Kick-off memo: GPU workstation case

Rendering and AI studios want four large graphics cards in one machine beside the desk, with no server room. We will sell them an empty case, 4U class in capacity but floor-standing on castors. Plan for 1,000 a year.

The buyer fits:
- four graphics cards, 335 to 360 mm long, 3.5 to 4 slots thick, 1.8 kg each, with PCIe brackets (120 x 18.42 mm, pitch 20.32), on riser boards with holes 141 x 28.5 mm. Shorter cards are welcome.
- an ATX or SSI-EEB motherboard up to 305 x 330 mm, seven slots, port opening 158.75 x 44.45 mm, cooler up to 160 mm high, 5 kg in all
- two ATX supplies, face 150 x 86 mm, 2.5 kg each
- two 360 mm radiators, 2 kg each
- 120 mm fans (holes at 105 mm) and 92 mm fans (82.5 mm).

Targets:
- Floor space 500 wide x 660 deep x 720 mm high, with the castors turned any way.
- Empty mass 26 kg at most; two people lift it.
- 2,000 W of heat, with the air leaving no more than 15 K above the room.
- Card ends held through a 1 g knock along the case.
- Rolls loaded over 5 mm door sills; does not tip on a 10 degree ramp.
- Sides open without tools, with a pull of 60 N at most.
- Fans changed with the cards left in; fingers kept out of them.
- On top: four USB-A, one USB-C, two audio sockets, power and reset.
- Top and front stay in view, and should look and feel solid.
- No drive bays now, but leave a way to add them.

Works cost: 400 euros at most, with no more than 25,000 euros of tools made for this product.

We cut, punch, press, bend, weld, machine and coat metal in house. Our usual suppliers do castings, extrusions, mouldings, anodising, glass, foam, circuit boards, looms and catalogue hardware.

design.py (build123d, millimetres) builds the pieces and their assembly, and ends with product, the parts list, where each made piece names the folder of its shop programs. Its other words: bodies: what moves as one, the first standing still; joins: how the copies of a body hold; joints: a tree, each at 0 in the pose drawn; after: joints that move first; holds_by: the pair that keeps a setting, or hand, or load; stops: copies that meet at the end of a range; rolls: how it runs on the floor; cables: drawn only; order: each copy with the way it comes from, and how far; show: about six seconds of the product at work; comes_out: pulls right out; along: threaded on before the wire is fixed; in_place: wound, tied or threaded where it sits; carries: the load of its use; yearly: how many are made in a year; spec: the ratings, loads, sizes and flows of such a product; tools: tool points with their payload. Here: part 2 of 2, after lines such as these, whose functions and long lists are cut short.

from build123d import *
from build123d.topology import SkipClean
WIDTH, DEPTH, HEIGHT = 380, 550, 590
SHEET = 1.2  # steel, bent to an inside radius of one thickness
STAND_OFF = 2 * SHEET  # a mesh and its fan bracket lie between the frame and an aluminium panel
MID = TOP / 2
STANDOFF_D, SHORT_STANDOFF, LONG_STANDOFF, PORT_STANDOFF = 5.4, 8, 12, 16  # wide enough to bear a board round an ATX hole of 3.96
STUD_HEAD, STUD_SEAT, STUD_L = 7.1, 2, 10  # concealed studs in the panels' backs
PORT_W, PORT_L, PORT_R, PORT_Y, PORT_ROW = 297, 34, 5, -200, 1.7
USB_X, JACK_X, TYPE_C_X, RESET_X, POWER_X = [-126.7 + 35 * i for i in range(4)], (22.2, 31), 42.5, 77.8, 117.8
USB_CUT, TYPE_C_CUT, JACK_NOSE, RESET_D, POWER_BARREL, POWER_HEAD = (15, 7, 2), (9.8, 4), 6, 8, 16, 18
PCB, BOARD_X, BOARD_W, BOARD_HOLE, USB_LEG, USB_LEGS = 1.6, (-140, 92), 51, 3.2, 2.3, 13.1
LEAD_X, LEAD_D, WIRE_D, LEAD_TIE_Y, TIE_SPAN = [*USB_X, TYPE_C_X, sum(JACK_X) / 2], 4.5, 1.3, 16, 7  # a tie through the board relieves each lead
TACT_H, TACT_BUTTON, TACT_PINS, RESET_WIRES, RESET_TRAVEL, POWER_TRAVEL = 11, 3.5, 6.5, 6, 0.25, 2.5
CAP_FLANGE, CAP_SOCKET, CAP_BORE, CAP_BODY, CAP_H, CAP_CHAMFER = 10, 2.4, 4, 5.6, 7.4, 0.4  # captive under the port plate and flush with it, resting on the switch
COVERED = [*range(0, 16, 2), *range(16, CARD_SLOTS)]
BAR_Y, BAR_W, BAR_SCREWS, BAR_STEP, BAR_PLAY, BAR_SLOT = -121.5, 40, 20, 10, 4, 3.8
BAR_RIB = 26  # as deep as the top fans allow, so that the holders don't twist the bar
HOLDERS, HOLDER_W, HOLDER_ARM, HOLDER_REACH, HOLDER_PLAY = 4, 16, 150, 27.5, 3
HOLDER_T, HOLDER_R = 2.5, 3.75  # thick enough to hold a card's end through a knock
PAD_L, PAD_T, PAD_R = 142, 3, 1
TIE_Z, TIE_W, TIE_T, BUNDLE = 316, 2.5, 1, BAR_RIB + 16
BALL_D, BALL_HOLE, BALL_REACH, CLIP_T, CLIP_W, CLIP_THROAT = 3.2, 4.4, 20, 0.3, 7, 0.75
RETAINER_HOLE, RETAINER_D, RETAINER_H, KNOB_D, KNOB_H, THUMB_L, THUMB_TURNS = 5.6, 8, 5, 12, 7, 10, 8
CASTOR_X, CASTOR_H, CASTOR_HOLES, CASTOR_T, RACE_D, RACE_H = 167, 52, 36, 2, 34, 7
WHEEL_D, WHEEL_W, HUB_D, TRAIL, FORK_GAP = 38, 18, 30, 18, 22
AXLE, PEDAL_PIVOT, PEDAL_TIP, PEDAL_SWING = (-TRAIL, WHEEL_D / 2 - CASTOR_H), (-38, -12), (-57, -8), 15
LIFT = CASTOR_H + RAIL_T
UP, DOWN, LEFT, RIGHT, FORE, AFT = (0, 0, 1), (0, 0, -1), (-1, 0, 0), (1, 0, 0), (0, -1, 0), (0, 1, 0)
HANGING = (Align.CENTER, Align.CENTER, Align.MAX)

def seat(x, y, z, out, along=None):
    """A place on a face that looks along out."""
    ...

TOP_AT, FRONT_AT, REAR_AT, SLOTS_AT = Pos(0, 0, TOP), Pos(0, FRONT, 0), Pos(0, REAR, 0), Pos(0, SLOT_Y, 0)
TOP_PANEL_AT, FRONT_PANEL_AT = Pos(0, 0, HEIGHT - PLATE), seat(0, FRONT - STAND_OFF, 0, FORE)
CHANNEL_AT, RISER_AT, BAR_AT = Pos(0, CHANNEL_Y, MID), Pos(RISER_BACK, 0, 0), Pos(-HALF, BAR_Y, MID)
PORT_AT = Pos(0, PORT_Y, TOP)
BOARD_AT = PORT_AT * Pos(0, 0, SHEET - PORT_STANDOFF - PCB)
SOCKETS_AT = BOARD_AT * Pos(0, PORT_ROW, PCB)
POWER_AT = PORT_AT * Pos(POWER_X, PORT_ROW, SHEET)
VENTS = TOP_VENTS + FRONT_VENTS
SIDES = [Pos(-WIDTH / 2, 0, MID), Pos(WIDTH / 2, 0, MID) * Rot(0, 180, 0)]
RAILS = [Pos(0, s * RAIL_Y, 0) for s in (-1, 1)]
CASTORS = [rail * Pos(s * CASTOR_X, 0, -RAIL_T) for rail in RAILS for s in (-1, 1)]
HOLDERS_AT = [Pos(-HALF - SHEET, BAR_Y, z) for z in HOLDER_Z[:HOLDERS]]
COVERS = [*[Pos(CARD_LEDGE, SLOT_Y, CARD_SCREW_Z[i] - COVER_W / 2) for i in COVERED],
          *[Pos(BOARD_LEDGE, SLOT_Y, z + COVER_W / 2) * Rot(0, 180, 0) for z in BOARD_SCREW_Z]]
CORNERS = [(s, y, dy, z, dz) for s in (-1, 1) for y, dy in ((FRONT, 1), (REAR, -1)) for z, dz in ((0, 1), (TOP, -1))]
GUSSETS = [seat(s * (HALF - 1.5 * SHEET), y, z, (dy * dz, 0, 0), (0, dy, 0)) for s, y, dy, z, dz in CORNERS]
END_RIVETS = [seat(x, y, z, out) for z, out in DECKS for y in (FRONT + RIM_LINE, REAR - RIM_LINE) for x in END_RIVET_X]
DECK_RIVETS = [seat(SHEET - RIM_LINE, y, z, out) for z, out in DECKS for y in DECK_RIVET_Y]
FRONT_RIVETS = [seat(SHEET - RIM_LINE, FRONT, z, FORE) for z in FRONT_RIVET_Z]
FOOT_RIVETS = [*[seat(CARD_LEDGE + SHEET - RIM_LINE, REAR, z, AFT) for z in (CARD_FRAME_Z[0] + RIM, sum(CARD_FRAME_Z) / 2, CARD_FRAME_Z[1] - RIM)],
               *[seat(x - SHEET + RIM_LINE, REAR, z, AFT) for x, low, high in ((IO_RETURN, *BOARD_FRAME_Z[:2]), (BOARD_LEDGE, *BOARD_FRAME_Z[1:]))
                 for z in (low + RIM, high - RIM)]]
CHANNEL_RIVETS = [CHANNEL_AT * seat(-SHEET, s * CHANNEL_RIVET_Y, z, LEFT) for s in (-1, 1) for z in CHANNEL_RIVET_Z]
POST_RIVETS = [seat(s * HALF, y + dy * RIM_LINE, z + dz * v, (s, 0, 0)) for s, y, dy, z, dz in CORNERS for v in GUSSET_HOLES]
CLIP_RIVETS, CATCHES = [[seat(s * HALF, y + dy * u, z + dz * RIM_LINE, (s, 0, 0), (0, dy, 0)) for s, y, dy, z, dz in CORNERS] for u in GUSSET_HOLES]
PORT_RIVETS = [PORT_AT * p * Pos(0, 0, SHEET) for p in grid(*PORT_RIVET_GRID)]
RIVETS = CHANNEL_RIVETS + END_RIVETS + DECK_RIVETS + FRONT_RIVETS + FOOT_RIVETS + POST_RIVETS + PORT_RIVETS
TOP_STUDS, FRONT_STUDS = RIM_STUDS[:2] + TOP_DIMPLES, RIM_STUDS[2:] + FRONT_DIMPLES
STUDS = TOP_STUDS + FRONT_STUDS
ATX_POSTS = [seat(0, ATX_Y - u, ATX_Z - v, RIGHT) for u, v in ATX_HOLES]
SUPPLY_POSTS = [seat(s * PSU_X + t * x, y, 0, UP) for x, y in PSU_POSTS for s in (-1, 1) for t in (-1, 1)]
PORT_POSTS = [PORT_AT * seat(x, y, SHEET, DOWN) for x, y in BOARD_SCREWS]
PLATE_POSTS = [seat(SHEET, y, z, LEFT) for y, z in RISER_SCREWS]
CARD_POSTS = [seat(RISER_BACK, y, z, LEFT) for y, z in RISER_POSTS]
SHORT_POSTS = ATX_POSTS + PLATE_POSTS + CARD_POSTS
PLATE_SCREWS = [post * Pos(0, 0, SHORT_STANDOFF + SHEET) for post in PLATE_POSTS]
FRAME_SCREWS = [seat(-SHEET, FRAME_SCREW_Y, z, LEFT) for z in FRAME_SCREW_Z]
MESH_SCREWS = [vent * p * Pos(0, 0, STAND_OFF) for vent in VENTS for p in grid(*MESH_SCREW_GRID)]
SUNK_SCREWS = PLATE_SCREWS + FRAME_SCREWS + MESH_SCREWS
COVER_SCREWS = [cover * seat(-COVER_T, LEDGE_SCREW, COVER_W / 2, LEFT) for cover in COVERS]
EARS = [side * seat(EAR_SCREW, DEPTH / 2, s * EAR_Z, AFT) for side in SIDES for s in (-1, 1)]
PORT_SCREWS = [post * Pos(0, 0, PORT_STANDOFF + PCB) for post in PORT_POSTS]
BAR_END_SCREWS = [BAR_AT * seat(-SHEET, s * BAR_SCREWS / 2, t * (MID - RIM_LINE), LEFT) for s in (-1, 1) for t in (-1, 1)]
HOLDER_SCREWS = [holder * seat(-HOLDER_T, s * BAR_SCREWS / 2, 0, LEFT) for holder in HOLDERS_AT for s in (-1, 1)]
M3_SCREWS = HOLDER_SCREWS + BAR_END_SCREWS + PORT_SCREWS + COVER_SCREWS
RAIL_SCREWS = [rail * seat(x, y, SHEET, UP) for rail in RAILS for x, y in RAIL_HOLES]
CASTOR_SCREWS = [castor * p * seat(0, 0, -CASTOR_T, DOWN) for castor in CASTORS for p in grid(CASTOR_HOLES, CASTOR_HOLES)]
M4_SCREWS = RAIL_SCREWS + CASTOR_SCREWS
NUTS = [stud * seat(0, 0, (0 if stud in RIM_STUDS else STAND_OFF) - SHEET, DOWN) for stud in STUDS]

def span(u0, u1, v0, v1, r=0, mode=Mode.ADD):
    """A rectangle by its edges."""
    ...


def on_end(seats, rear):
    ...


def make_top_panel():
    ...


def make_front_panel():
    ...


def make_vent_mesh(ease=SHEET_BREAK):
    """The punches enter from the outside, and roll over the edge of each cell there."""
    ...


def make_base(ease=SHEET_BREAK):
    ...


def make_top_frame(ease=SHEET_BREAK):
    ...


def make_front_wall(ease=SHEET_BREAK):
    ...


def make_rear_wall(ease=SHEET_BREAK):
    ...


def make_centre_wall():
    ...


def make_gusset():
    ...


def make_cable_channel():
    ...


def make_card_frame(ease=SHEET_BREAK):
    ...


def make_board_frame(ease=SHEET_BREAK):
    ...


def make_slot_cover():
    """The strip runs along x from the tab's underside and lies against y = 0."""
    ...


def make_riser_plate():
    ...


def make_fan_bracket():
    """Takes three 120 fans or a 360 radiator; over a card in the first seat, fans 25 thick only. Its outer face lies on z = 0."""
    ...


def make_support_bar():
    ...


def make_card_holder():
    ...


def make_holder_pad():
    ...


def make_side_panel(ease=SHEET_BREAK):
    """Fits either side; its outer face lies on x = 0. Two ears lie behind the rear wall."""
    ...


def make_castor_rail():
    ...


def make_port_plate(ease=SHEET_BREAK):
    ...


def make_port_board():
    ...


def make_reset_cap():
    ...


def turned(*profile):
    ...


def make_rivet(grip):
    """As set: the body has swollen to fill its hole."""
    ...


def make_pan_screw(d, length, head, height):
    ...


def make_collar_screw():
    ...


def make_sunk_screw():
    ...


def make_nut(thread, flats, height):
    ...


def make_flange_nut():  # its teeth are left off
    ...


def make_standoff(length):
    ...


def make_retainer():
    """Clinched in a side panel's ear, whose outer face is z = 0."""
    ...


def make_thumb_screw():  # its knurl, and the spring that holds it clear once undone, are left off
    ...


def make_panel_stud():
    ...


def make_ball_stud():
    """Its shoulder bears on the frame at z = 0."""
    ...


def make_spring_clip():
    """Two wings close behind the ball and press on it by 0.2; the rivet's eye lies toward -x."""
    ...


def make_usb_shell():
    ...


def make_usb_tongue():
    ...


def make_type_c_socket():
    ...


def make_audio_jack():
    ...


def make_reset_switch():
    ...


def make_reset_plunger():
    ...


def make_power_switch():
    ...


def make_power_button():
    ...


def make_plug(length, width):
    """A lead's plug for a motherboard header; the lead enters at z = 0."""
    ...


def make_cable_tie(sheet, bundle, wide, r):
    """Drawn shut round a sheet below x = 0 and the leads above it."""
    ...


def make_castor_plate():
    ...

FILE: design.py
def make_castor_fork():
    outside = FORK_GAP / 2 + CASTOR_T
    with BuildPart() as fork:
        for eye in (AXLE, PEDAL_PIVOT):
            with BuildSketch(Plane.YZ):
                span(-RACE_D / 2 - 4, RACE_D / 2 - 2, -RACE_H - CASTOR_T, -RACE_H)
                with Locations(eye):
                    Circle(5)
                make_hull()
            extrude(amount=outside, both=True)
        Box(FORK_GAP, 4 * RACE_D, 2 * CASTOR_H, mode=Mode.SUBTRACT)
        with Locations((0, 0, -RACE_H)):
            Cylinder(RACE_D / 2 + 1, CASTOR_T, align=HANGING)
            Hole(4.1, 2 * CASTOR_T)
        with BuildSketch(Plane.YZ), Locations(AXLE, PEDAL_PIVOT):
            Circle(2.5)
        extrude(amount=outside + 0.6, both=True)
    return fork.part


def make_castor_hub():
    hub, face = HUB_D / 2, WHEEL_W / 2
    half = [(hub + 1.5, 2), (hub, 2), (hub, face), (11.5, face - 1), (11, face + 1), (2.6, FORK_GAP / 2 - 0.2)]  # its rib keys the tyre
    return turned(*half, *[(r, -z) for r, z in half[::-1]])


def make_castor_tyre():
    with BuildPart() as tyre:
        Cylinder(WHEEL_D / 2, WHEEL_W)
        fillet(tyre.edges().filter_by(GeomType.CIRCLE), 3)
        Hole(HUB_D / 2)
        add(make_castor_hub(), mode=Mode.SUBTRACT)
    return tyre.part


def make_castor_pedal():
    with BuildPart() as pedal:
        for end, r in ((PEDAL_TIP, 2), ((PEDAL_PIVOT[0], PEDAL_PIVOT[1] - 11), 1.1)):  # the tread plate, and the shoe that meets the tyre
            with BuildSketch(Plane.YZ):
                with Locations(PEDAL_PIVOT):
                    Circle(4.5)
                with Locations(end):
                    Circle(r)
                make_hull()
            extrude(amount=FORK_GAP / 2 - 0.3, both=True)
        with Locations(seat(0, *PEDAL_PIVOT, RIGHT)):
            Hole(2.6, FORK_GAP)
    return pedal.part


# Free ends of the leads, tucked in behind the bar: two USB-A pairs, USB-C, audio, reset, power
PLUGS = [BAR_AT * Pos(BAR_RIB + x, y, z - MID) for x, y, z in ((4, -6, 390), (16, -4, 420), (30, -28, 480), (26, 12, 420), (4, 12, 440), (12, 14, 440))]
WHEELS = [castor * seat(0, *AXLE, RIGHT) for castor in CASTORS]

if __name__ == "__main__":
    mesh, bracket, gusset, cover, side, rail = make_vent_mesh(), make_fan_bracket(), make_gusset(), make_slot_cover(), make_side_panel(), make_castor_rail()
    holder, pad, clip, ball_stud, stud = make_card_holder(), make_holder_pad(), make_spring_clip(), make_ball_stud(), make_panel_stud()
    rivet, clip_rivet, retainer, thumb_screw = make_rivet(2 * SHEET), make_rivet(2 * SHEET + CLIP_T), make_retainer(), make_thumb_screw()
    m3, m4, sunk, nut = make_collar_screw(), make_pan_screw(4, 8, 8, 3.1), make_sunk_screw(), make_flange_nut()
    long_post, short_post = make_standoff(LONG_STANDOFF), make_standoff(SHORT_STANDOFF)
    port_post, lead_tie = make_standoff(PORT_STANDOFF), make_cable_tie(PCB, LEAD_D, TIE_SPAN - 0.2, 0.9)
    assembly = Compound(children=[
        TOP_PANEL_AT * make_top_panel(),  # Top panel-1
        FRONT_PANEL_AT * make_front_panel(),  # Front panel-1
        *[vent * Pos(0, 0, SHEET) * mesh for vent in VENTS],  # Vent mesh
        *[vent * Pos(0, 0, SHEET) * bracket for vent in VENTS],  # Fan bracket
        Pos() * make_base(),  # Base-1

        TOP_AT * make_top_frame(),  # Top frame-1
        FRONT_AT * make_front_wall(),  # Front wall-1
        REAR_AT * make_rear_wall(),  # Rear wall-1
        Pos() * make_centre_wall(),  # Centre wall-1
        *[place * gusset for place in GUSSETS],  # Gusset
        CHANNEL_AT * make_cable_channel(),  # Cable channel-1
        SLOTS_AT * make_card_frame(),  # Card frame-1
        SLOTS_AT * make_board_frame(),  # Board frame-1
        *[place * cover for place in COVERS],  # Slot cover
        RISER_AT * make_riser_plate(),  # Riser plate-1
        BAR_AT * make_support_bar(),  # Support bar-1
        *[place * holder for place in HOLDERS_AT],  # Card holder
        *[place * seat(HOLDER_ARM - HOLDER_T - PAD_L / 2, HOLDER_REACH, 0, AFT) * pad for place in HOLDERS_AT],  # Holder pad
        *[place * side for place in SIDES],  # Side panel
        *[place * rail for place in RAILS],  # Castor rail
        PORT_AT * make_port_plate(),  # Port plate-1
        BOARD_AT * make_port_board(),  # Port board-1
        SOCKETS_AT * Pos(RESET_X, 0, TACT_H - CAP_SOCKET) * make_reset_cap(),  # Reset cap-1
        SOCKETS_AT * Pos(RESET_X, 0) * make_reset_switch(),  # Reset switch-1
        SOCKETS_AT * Pos(RESET_X, 0) * make_reset_plunger(),  # Reset plunger-1
        *[SOCKETS_AT * Pos(x, 0) * make_usb_shell() for x in USB_X],  # USB-A socket
        *[SOCKETS_AT * Pos(x, 0) * make_usb_tongue() for x in USB_X],  # USB-A tongue
        SOCKETS_AT * Pos(TYPE_C_X, 0) * make_type_c_socket(),  # USB-C socket-1
        *[SOCKETS_AT * Pos(x, 0) * make_audio_jack() for x in JACK_X],  # Audio jack
        POWER_AT * make_power_switch(),  # Power switch-1
        POWER_AT * make_power_button(),  # Power button-1
        POWER_AT * Pos(0, 0, -SHEET - 3) * make_nut(POWER_BARREL, POWER_HEAD, 3),  # Power switch nut-1
        *[place * Rot(0, 0, 90) * make_plug(22, 8) for place in PLUGS[:2]],  # USB-A lead plug
        PLUGS[2] * Rot(0, 0, 90) * make_plug(12, 7),  # USB-C lead plug-1
        PLUGS[3] * Rot(0, 0, 90) * make_plug(13, 5),  # Audio lead plug-1
        *[place * Rot(0, 0, 90) * make_plug(5, 3) for place in PLUGS[4:]],  # Switch lead plug
        BAR_AT * Pos(0, 0, TIE_Z - MID) * make_cable_tie(SHEET, BUNDLE, BAR_W, 2 * SHEET),  # Cable tie-1
        *[BOARD_AT * seat(x, LEAD_TIE_Y, 0, AFT, DOWN) * lead_tie for x in LEAD_X],  # Lead tie
        *[place * make_castor_plate() for place in CASTORS],  # Castor plate
        *[place * make_castor_fork() for place in CASTORS],  # Castor fork
        *[place * make_castor_pedal() for place in CASTORS],  # Castor pedal
        *[place * make_castor_hub() for place in WHEELS],  # Castor hub
        *[place * make_castor_tyre() for place in WHEELS],  # Castor tyre
        *[place * ball_stud for place in CATCHES],  # Ball stud
        *[place * Pos(0, 0, -2 * SHEET) * clip for place in CATCHES],  # Spring clip
        *[place * retainer for place in EARS],  # Screw retainer
        *[place * Pos(0, 0, RETAINER_H) * thumb_screw for place in EARS],  # Thumb screw
        *[place * Pos(0, 0, STAND_OFF) * stud for place in STUDS],  # Panel stud
        *[place * nut for place in NUTS],  # Nut
        *[place * long_post for place in SUPPLY_POSTS],  # Long standoff
        *[place * short_post for place in SHORT_POSTS],  # Short standoff
        *[place * port_post for place in PORT_POSTS],  # Port standoff
        *[place * m3 for place in M3_SCREWS],  # Screw M3
        *[place * m4 for place in M4_SCREWS],  # Screw M4
        *[place * sunk for place in SUNK_SCREWS],  # Countersunk screw
        *[place * rivet for place in RIVETS],  # Rivet
        *[place * clip_rivet for place in CLIP_RIVETS],  # Clip rivet
    ])
    assembly.position = (0, 0, LIFT)


# ---- Product

def copies(name, *numbers):
    """Names of copies: copies("Nut", 3) is the third, copies("Nut", 3, 5) the third to the fifth."""
    return [f"{name}-{n}" for n in range(numbers[0], numbers[-1] + 1)]


def named(name, every, seats):
    return [f"{name}-{every.index(place) + 1}" for place in seats]


def put(names, way, travel=20):
    return {"put": names, "from": way, "travel": travel}


def driven(name, every, seats, sign=1, travel=12):
    """Steps that bring fasteners in along their own axes."""
    ways = {}
    for place in seats:
        ways.setdefault(tuple(round(sign * v) for v in place.z_axis.direction), []).append(place)
    return [put(named(name, every, some), way, travel) for way, some in ways.items()]


def reached(name, every, seats):
    """Steps that bring fasteners in through the open sides of the frame, then along their own axes."""
    return [{"put": step["put"], "path": [[45 * v for v in step["from"]], [s * WIDTH, 0, 0]]}
            for s in (-1, 1) for step in driven(name, every, [place for place in seats if place.position.X * s > 0])]


def point(place, *local):
    return [round(v, 3) for v in (Pos(0, 0, LIFT) * place * Pos(*local)).position]


def tied(x, shift=0, d=LEAD_D):
    """A lead's way along the board's underside, through its tie and down."""
    return [(point(BOARD_AT, x + shift, LEAD_TIE_Y, -d / 2), AFT), (point(BOARD_AT, x + shift, LEAD_TIE_Y + 22, -22), DOWN)]


def lead(k, d, start, plug):
    """Lead k runs from its start to the bar's tie, hangs in a loop below it and comes back up to its plug."""
    x, y, wide = BAR_RIB + 3 + 5 * (k % 3), 3 + 4.5 * (k // 3), 42 - 2.5 * k
    through_window = [(point(Pos(0, -154 - 4 * k, 521)), LEFT)] if start[0][0][0] > 0 else []
    path = [*start, *through_window, (point(BAR_AT, 56 + x, -45 - y, 165), (-0.5, 0.3, -0.8)), (point(BAR_AT, x, -y, TIE_Z - MID), DOWN),
            (point(BAR_AT, x + k, -wide - 12, -120), DOWN), (point(BAR_AT, x + k, -6, 3 * k - 176), AFT), (point(BAR_AT, x + k, wide - 2, -120), UP),
            (point(BAR_AT, x, y, TIE_Z - MID), UP), (point(plug), UP)]
    return {"d": d, "finish": "black rubber", "through": [["frame", at, way] for at, way in path]}


def made(name, material="galvanised steel DX51D", finish="#33363b paint"):
    return {name: {"folder": name.lower().replace(" ", "_"), "material": material, "finish": finish}}


def bought(name, material, finish, grams, **more):
    return {"bought": name, "material": material, "finish": finish, "grams": grams, **more}


def blind_rivet(length):
    return bought(f"countersunk blind rivet 3.2 x {length}, DIN 7337 B, aluminium", "aluminium AlMg3.5", "#33363b paint", length / 20, set=True)


def standoff(length):
    return bought(f"self-clinching standoff M3 x {length}, barrel 5.4", "zinc steel", "blackened steel", length / 8, threads=thread(False, 3, 0.5, length, length - 8))


def thread(male, d, pitch, start, end):
    return [{"male": male, "d": d, "pitch": pitch, "from": [0, 0, start], "to": [0, 0, end]}]


CASTOR = "swivel castor with brake, 38 x 18 TPE, plate 46 x 46, 30 kg"
POWER, TACT = "stainless push switch 16 mm, momentary, normally open, 4 N, 3 A", "tactile switch 6 x 6 x 11, through-hole, 5 N, 50 mA"
THUMB = "captive thumb screw M3, spring-loaded, in a self-clinching retainer, knurled knob 12, nickel plated"
USB = "USB 3.0 type A socket, upright, 15 high, 1.8 A"
PLUG_NAMES = [*copies("USB-A lead plug", 1, 2), "USB-C lead plug-1", "Audio lead plug-1", *copies("Switch lead plug", 1, 2)]
SOCKETS = [*copies("USB-A socket", 1, 4), "USB-C socket-1", *copies("Audio jack", 1, 2), "Reset switch-1"]
LEAD_TIES, BAR_ENDS = copies("Lead tie", 1, len(LEAD_X)), named("Screw M3", M3_SCREWS, BAR_END_SCREWS)
PANELS = ((1, "left panel", LEFT), (2, "right panel", RIGHT))
FOUR, UNDONE = range(1, 5), 360 * THUMB_TURNS

product = {
    "name": "GPU workstation case",
    "yearly": 1000,
    "pieces": {
        **made("Top panel", "aluminium 5052-H32", "#3a3c41 anodised aluminium"), **made("Front panel", "aluminium 5052-H32", "#3a3c41 anodised aluminium"),
        **made("Vent mesh", finish="#5c6068 paint"), **made("Port plate", finish="#4a4f58 paint"),
        **made("Base"), **made("Top frame"), **made("Front wall"), **made("Rear wall"), **made("Centre wall"), **made("Gusset"),
        **made("Cable channel"), **made("Card frame"), **made("Board frame"), **made("Slot cover"), **made("Riser plate"),
        **made("Fan bracket"), **made("Support bar"), **made("Card holder", "structural steel S355"), **made("Side panel"),
        **made("Holder pad", "foam", "black foam"), **made("Castor rail", "aluminium 6061-T6", "#3a3c41 anodised aluminium"),
        **made("Reset cap", "aluminium 6061-T6", "aluminium"), **made("Port board", "FR4", "black plastic"),
        "Reset switch": bought(TACT, "pa6", "black plastic", 0.25),
        "Reset plunger": bought(TACT, "pom", "grey plastic", 0.05),
        "USB-A socket": bought(USB, "brass", "nickel", 1.2),
        "USB-A tongue": bought(USB, "PBT-GF30 V0", "#2a6fc0 plastic", 0.6),
        "USB-C socket": bought("USB-C socket, 24 pins, upright, 16.5 high, 3 A", "stainless steel 304", "stainless steel", 1),
        "Audio jack": bought("audio jack socket 3.5 mm, stereo, upright, 16.5 high", "PBT-GF30 V0", "black plastic", 1),
        "Power switch": bought(POWER, "stainless steel 304", "stainless steel", 13.7, threads=thread(True, POWER_BARREL, 1, 0, -15)),
        "Power button": bought(POWER, "stainless steel 304", "stainless steel", 2.3),
        "Power switch nut": bought(POWER, "nickel brass", "nickel", 2.4, threads=thread(False, POWER_BARREL, 1, 0, 3)),
        "USB-A lead plug": bought("USB 3.0 19-pin header plug, moulded on its two leads", "PVC", "black plastic", 4),
        "USB-C lead plug": bought("USB 3.2 key-A 20-pin plug, moulded on its lead", "PVC", "black plastic", 3),
        "Audio lead plug": bought("HD audio 9-pin header plug, crimped on its lead", "PA6", "black plastic", 1),
        "Switch lead plug": bought("2-pin header plug 2.54, crimped on its twin lead", "PA6", "black plastic", 0.3),
        "Cable tie": bought("cable tie 2.5 x 200, nylon, 80 N", "pa66", "natural white nylon", 0.5, flexible=True),
        "Lead tie": bought("cable tie 2.5 x 100, nylon, 80 N", "pa66", "black plastic", 0.1, flexible=True),
        "Castor plate": bought(CASTOR, "zinc steel", "zinc steel", 45),
        "Castor fork": bought(CASTOR, "zinc steel", "zinc steel", 55),
        "Castor pedal": bought(CASTOR, "zinc steel", "dark grey paint", 14),
        "Castor hub": bought(CASTOR, "PP", "white plastic", 10),
        "Castor tyre": bought(CASTOR, "TPE", "#6b5f5f rubber", 8),
        "Ball stud": bought("self-clinching ball stud, 3.2 ball, 7 shoulder, nickel plated", "steel", "nickel", 2.8),
        "Spring clip": bought("spring clip for a 3.2 ball stud, rivet-on, 10 N", "stainless spring steel 301", "stainless steel", 0.6, flexible=True),
        "Screw retainer": bought(THUMB, "steel", "nickel", 1.7),
        "Thumb screw": bought(THUMB, "steel", "nickel", 6.5, threads=thread(True, 3, 0.5, -RETAINER_H, -THUMB_L)),
        "Panel stud": bought("concealed-head self-clinching stud M4 x 10", "stainless steel 304", "stainless steel", 1.6, threads=thread(True, 4, 0.7, -0.5, -STUD_L)),
        "Nut": bought("serrated flange nut M4, class 8, zinc plated", "steel, class 8", "zinc steel", 1.5, threads=thread(False, 4, 0.7, 0, 4.6)),
        "Long standoff": standoff(LONG_STANDOFF), "Short standoff": standoff(SHORT_STANDOFF), "Port standoff": standoff(PORT_STANDOFF),
        "Screw M3": bought("pan head screw with collar M3 x 6, DIN 967", "zinc steel", "blackened steel", 0.8, threads=thread(True, 3, 0.5, 0, -6)),
        "Screw M4": bought("pan head screw M4 x 8, ISO 7045, with a thread-locking patch", "zinc steel", "zinc steel", 1.5, threads=thread(True, 4, 0.7, 0, -8)),
        "Countersunk screw": bought("thin countersunk screw M3 x 6, 120 degrees", "zinc steel", "blackened steel", 0.4, threads=thread(True, 3, 0.5, -0.9, -6)),
        "Rivet": blind_rivet(6), "Clip rivet": blind_rivet(6),
    },
    "bodies": {
        "frame": ["Base-1"],
        "power": ["Power button-1"],
        "reset": ["Reset plunger-1", "Reset cap-1"],
        **{body: [f"Side panel-{n}", *copies("Ball stud", 4 * n - 3, 4 * n), *copies("Screw retainer", 2 * n - 1, 2 * n)] for n, body, _ in PANELS},
        **{f"thumb screw {n}": [f"Thumb screw-{n}"] for n in FOUR},
        "bar": ["Support bar-1", "Cable tie-1", *named("Screw M3", M3_SCREWS, HOLDER_SCREWS)],
        **{f"holder {n}": [f"Card holder-{n}", f"Holder pad-{n}"] for n in FOUR},
        **{f"fork {n}": [f"Castor fork-{n}"] for n in FOUR},
        **{f"wheel {n}": [f"Castor hub-{n}", f"Castor tyre-{n}"] for n in FOUR},
        **{f"pedal {n}": [f"Castor pedal-{n}"] for n in FOUR},
    },
    "joins": [
        *[[copy, sheet, "press"] for name, every, seats, sheet in (
            ("Long standoff", SUPPLY_POSTS, SUPPLY_POSTS, "Base-1"), ("Port standoff", PORT_POSTS, PORT_POSTS, "Port plate-1"),
            ("Short standoff", SHORT_POSTS, ATX_POSTS + PLATE_POSTS, "Centre wall-1"), ("Short standoff", SHORT_POSTS, CARD_POSTS, "Riser plate-1"),
            ("Panel stud", STUDS, TOP_STUDS, "Top panel-1"), ("Panel stud", STUDS, FRONT_STUDS, "Front panel-1"),
            ("Screw retainer", EARS, EARS[:2], "Side panel-1"), ("Screw retainer", EARS, EARS[2:], "Side panel-2"),
            ("Ball stud", CATCHES, CATCHES[:4], "Side panel-1"), ("Ball stud", CATCHES, CATCHES[4:], "Side panel-2"))
          for copy in named(name, every, seats)],
        *[[socket, "Port board-1", "solder"] for socket in SOCKETS],
        *[[f"Holder pad-{n}", f"Card holder-{n}", "glue"] for n in FOUR],
        ["Cable tie-1", "Support bar-1", "tie"], *[[tie, "Port board-1", "tie"] for tie in LEAD_TIES],
    ],
    "joints": [
        {"name": "power", "type": "slide", "on": "frame", "moves": "power", "at": point(POWER_AT), "axis": DOWN, "range": [0, POWER_TRAVEL]},
        {"name": "reset", "type": "slide", "on": "frame", "moves": "reset", "at": point(SOCKETS_AT, RESET_X, 0, TACT_H), "axis": DOWN, "range": [0, RESET_TRAVEL]},
        # With its thumb screws undone, all four clips hold a panel; each ball spreads its clip's wings, which are drawn at rest
        *[{"name": body, "type": "slide", "on": "frame", "moves": body, "at": point(SIDES[n - 1]), "axis": way, "range": [0, 150], "comes_out": True,
           "after": {f"thumb screw {k}": UNDONE for k in (2 * n - 1, 2 * n)}, "holds_by": [f"Spring clip-{4 * n}", f"Ball stud-{4 * n}"]} for n, body, way in PANELS],
        *[{"name": f"thumb screw {n}", "type": "screw", "on": PANELS[n > 2][1], "moves": f"thumb screw {n}", "at": point(place), "axis": AFT, "pitch": 0.5,
           "range": [0, UNDONE], "comes_out": True} for n, place in enumerate(EARS, 1)],
        # With their screws out, the bar also steps to other collars and a holder to the spare pair; the ranges are those of the slots
        {"name": "bar", "type": "slide", "on": "frame", "moves": "bar", "at": point(BAR_AT), "axis": AFT, "range": [-BAR_PLAY, BAR_PLAY], "holds_by": [BAR_ENDS[1], "Support bar-1"]},
        *[{"name": f"holder {n}", "type": "slide", "on": "bar", "moves": f"holder {n}", "at": point(place), "axis": AFT, "range": [-HOLDER_PLAY, HOLDER_PLAY],
           "holds_by": [f"Screw M3-{2 * n}", f"Card holder-{n}"]} for n, place in enumerate(HOLDERS_AT, 1)],
        *[joint for n, place in enumerate(CASTORS, 1) for joint in (
            {"name": f"swivel {n}", "type": "hinge", "on": "frame", "moves": f"fork {n}", "at": point(place), "axis": UP},
            {"name": f"wheel {n}", "type": "hinge", "on": f"fork {n}", "moves": f"wheel {n}", "at": point(place, 0, *AXLE), "axis": RIGHT},
            {"name": f"brake {n}", "type": "hinge", "on": f"fork {n}", "moves": f"pedal {n}", "at": point(place, 0, *PEDAL_PIVOT), "axis": RIGHT,
             "range": [0, PEDAL_SWING], "holds_by": [f"Castor pedal-{n}", f"Castor fork-{n}"]})],
    ],
    "stops": [*[{"joint": body, "at": 0, "between": [f"Ball stud-{4 * n}", "Top frame-1"]} for n, body, _ in PANELS],
              *[{"joint": "bar", "at": s * BAR_PLAY, "between": ["Support bar-1", BAR_ENDS[1]]} for s in (-1, 1)],
              *[{"joint": f"holder {n}", "at": s * HOLDER_PLAY, "between": [f"Card holder-{n}", f"Screw M3-{2 * n - (s > 0)}"]} for n in FOUR for s in (-1, 1)]],
    "rolls": {"along": AFT, "wheels": [[f"wheel {n}", f"Castor tyre-{n}"] for n in FOUR]},
    # The cores of a jacketed lead fan out to their rows of holes in the board; only the jacket is drawn
    "cables": [*[lead(k, LEAD_D, [(point(BOARD_AT, x, PORT_ROW, -LEAD_D / 2), AFT), *tied(x)], plug)
                 for k, (x, plug) in enumerate(zip(LEAD_X, [*[pair * Pos(0, y) for pair in PLUGS[:2] for y in (5, -5)], *PLUGS[2:4]]))],
               *[lead(k, WIRE_D, [(point(BOARD_AT, RESET_X - TACT_PINS / 2, PORT_ROW + RESET_WIRES * s), DOWN), (point(BOARD_AT, TYPE_C_X + 14, PORT_ROW + 2 * s, -8), LEFT),
                                  *tied(TYPE_C_X, 2.5 * s, WIRE_D)], PLUGS[4] * Pos(0, 1.27 * s)) for k, s in ((6, -1), (7, 1))],
               *[lead(k, WIRE_D, [(point(POWER_AT, 4 * s, 0, -33), DOWN)], PLUGS[5] * Pos(0, 1.27 * s)) for k, s in ((8, -1), (9, 1))]],
    "order": [
        put(["Base-1"], UP), *driven("Long standoff", SUPPLY_POSTS, SUPPLY_POSTS, -1, 15),
        {"group": "riser", "steps": [put(["Riser plate-1"], LEFT), *driven("Short standoff", SHORT_POSTS, CARD_POSTS, -1)]},
        {"group": "centre", "steps": [
            put(["Centre wall-1"], UP), *driven("Short standoff", SHORT_POSTS, ATX_POSTS + PLATE_POSTS, -1),
            put(["Cable channel-1"], LEFT), *driven("Rivet", RIVETS, CHANNEL_RIVETS),
            put(["Card frame-1"], LEFT), put(["Board frame-1"], RIGHT),
            {"put": named("Countersunk screw", SUNK_SCREWS, FRAME_SCREWS), "path": [[-12, 0, 0], [0, 30, 0]]},
            put(["@riser"], LEFT, 140), *driven("Countersunk screw", SUNK_SCREWS, PLATE_SCREWS),
            put(copies("Slot cover", 1, len(COVERED)), LEFT, 140), put(copies("Slot cover", len(COVERED) + 1, len(COVERS)), RIGHT, 140),
            *driven("Screw M3", M3_SCREWS, COVER_SCREWS)]},
        put(["@centre"], UP, 40),

        *[step for wall, way, rear in (("Front wall-1", FORE, False), ("Rear wall-1", AFT, True)) for step in (
            {"group": wall[:-2], "steps": [put([wall], way), put(named("Gusset", GUSSETS, on_end(GUSSETS, rear)), [-v for v in way], 50),
                                           *driven("Rivet", RIVETS, on_end(POST_RIVETS, rear))]}, put(["@" + wall[:-2]], way, 50))],
        put(["Top frame-1"], UP, 30), *driven("Rivet", RIVETS, END_RIVETS + DECK_RIVETS + FRONT_RIVETS + FOOT_RIVETS),
        *[{"put": [f"Spring clip-{n}"], "path": [[-20 * s, 0, 0], [0, 40 * dy, 40 * dz], [60 * s, 0, 0]]} for n, (s, _, dy, _, dz) in enumerate(CORNERS, 1)],
        *driven("Clip rivet", CLIP_RIVETS, CLIP_RIVETS),
        put(copies("Castor rail", 1, 2), DOWN), *reached("Screw M4", M4_SCREWS, RAIL_SCREWS),
        *[put([f"Castor {part}-{n}" for part in ("plate", "fork", "pedal", "hub", "tyre")], DOWN) for n in FOUR], *driven("Screw M4", M4_SCREWS, CASTOR_SCREWS, 1, 60),
        {"group": "ports", "steps": [put(["Port plate-1"], UP), *driven("Port standoff", PORT_POSTS, PORT_POSTS, -1),
                                     put(["Power switch-1", "Power button-1"], UP, 40), put(["Power switch nut-1"], DOWN, 40)]},
        put(["@ports"], UP, 50), *driven("Rivet", RIVETS, PORT_RIVETS),
        {"group": "board", "steps": [put(["Port board-1"], UP), *[put([f"USB-A socket-{n}", f"USB-A tongue-{n}"], UP) for n in FOUR], put(SOCKETS[4:7], UP),
                                     put(["Reset switch-1", "Reset plunger-1"], UP), put(["Reset cap-1"], UP), {"put": LEAD_TIES, "in_place": "tied"}]},
        {"put": ["@board"], "path": [[0, 0, -30], [-300, 0, 0]]}, *reached("Screw M3", M3_SCREWS, PORT_SCREWS),
        put(PLUG_NAMES, LEFT, 70),  # they come in on the leads of the board and the power switch
        put(["Support bar-1"], LEFT), *driven("Screw M3", M3_SCREWS, BAR_END_SCREWS),
        *[step for n in FOUR for step in ({"group": f"holder {n}", "steps": [put([f"Card holder-{n}"], LEFT), put([f"Holder pad-{n}"], AFT)]}, put([f"@holder {n}"], LEFT, 160))],
        *driven("Screw M3", M3_SCREWS, HOLDER_SCREWS), {"put": ["Cable tie-1"], "in_place": "tied"},
        *[put(copies(name, n, n + 1), way, 70) for n, way in ((1, UP), (3, FORE)) for name in ("Fan bracket", "Vent mesh")],
        *driven("Countersunk screw", SUNK_SCREWS, MESH_SCREWS),
        *[step for panel, way, studs in (("Front panel", FORE, FRONT_STUDS), ("Top panel", UP, TOP_STUDS)) for step in (
            {"group": panel, "steps": [put([panel + "-1"], way), *driven("Panel stud", STUDS, studs, -1)]}, put(["@" + panel], way))],
        *reached("Nut", NUTS, NUTS),
        *[step for n, body, way in PANELS for step in (
            {"group": body, "steps": [put([f"Side panel-{n}"], way), *driven("Ball stud", CATCHES, CATCHES[4 * n - 4:4 * n], -1),
                                      *driven("Screw retainer", EARS, EARS[2 * n - 2:2 * n])]}, put([f"@{body}"], way, 40))],
        put(copies("Thumb screw", 1, 4), AFT),  # they come in their retainers, drawn back
    ],
    "show": [
        {"move": {"roll": 200}, "seconds": 1.5},
        {"move": {f"brake {n}": PEDAL_SWING for n in FOUR}, "seconds": 0.5},
        {"move": {"power": POWER_TRAVEL, "reset": RESET_TRAVEL}, "seconds": 0.4},
        {"move": {"power": 0, "reset": 0}, "seconds": 0.4},
        {"move": {f"thumb screw {n}": UNDONE for n in FOUR}, "seconds": 1},
        {"move": {"left panel": 150, "right panel": 150}, "seconds": 1.5},
        {"move": {"bar": BAR_PLAY, **{f"holder {n}": HOLDER_PLAY for n in FOUR}}, "seconds": 1},
    ],
    "carries": [{"on": ["Riser plate-1"], "newtons": 80}, {"on": ["Centre wall-1"], "newtons": 60}, {"on": ["Base-1"], "newtons": 60},  # cards, motherboard, supplies
                {"on": copies("Fan bracket", 1, 2), "newtons": 50}, {"on": ["Card holder-1"], "newtons": 20, "way": FORE}],  # radiators, a card's end
    "spec": {
        "size": [WIDTH, None, HEIGHT + LIFT], "grams": 23000,
        "mates": [["Slot cover-1", "PCIe bracket"], ["Front wall-1", "fan 120 seat"], ["Rear wall-1", "fan 92 seat"]],
        "swap": {"pull": LEFT, "grip": "Thumb screw-2", "release": "thumb screw 2", "tools": False, "undo": copies("Thumb screw", 1, 2)},  # only the side panels come off by hand; cards and supplies take a screwdriver
        "air": {"in": FORE, "watts": 2000, "rise": 15},  # the buyer's fans drive it, and most of it leaves through the top
    },
}
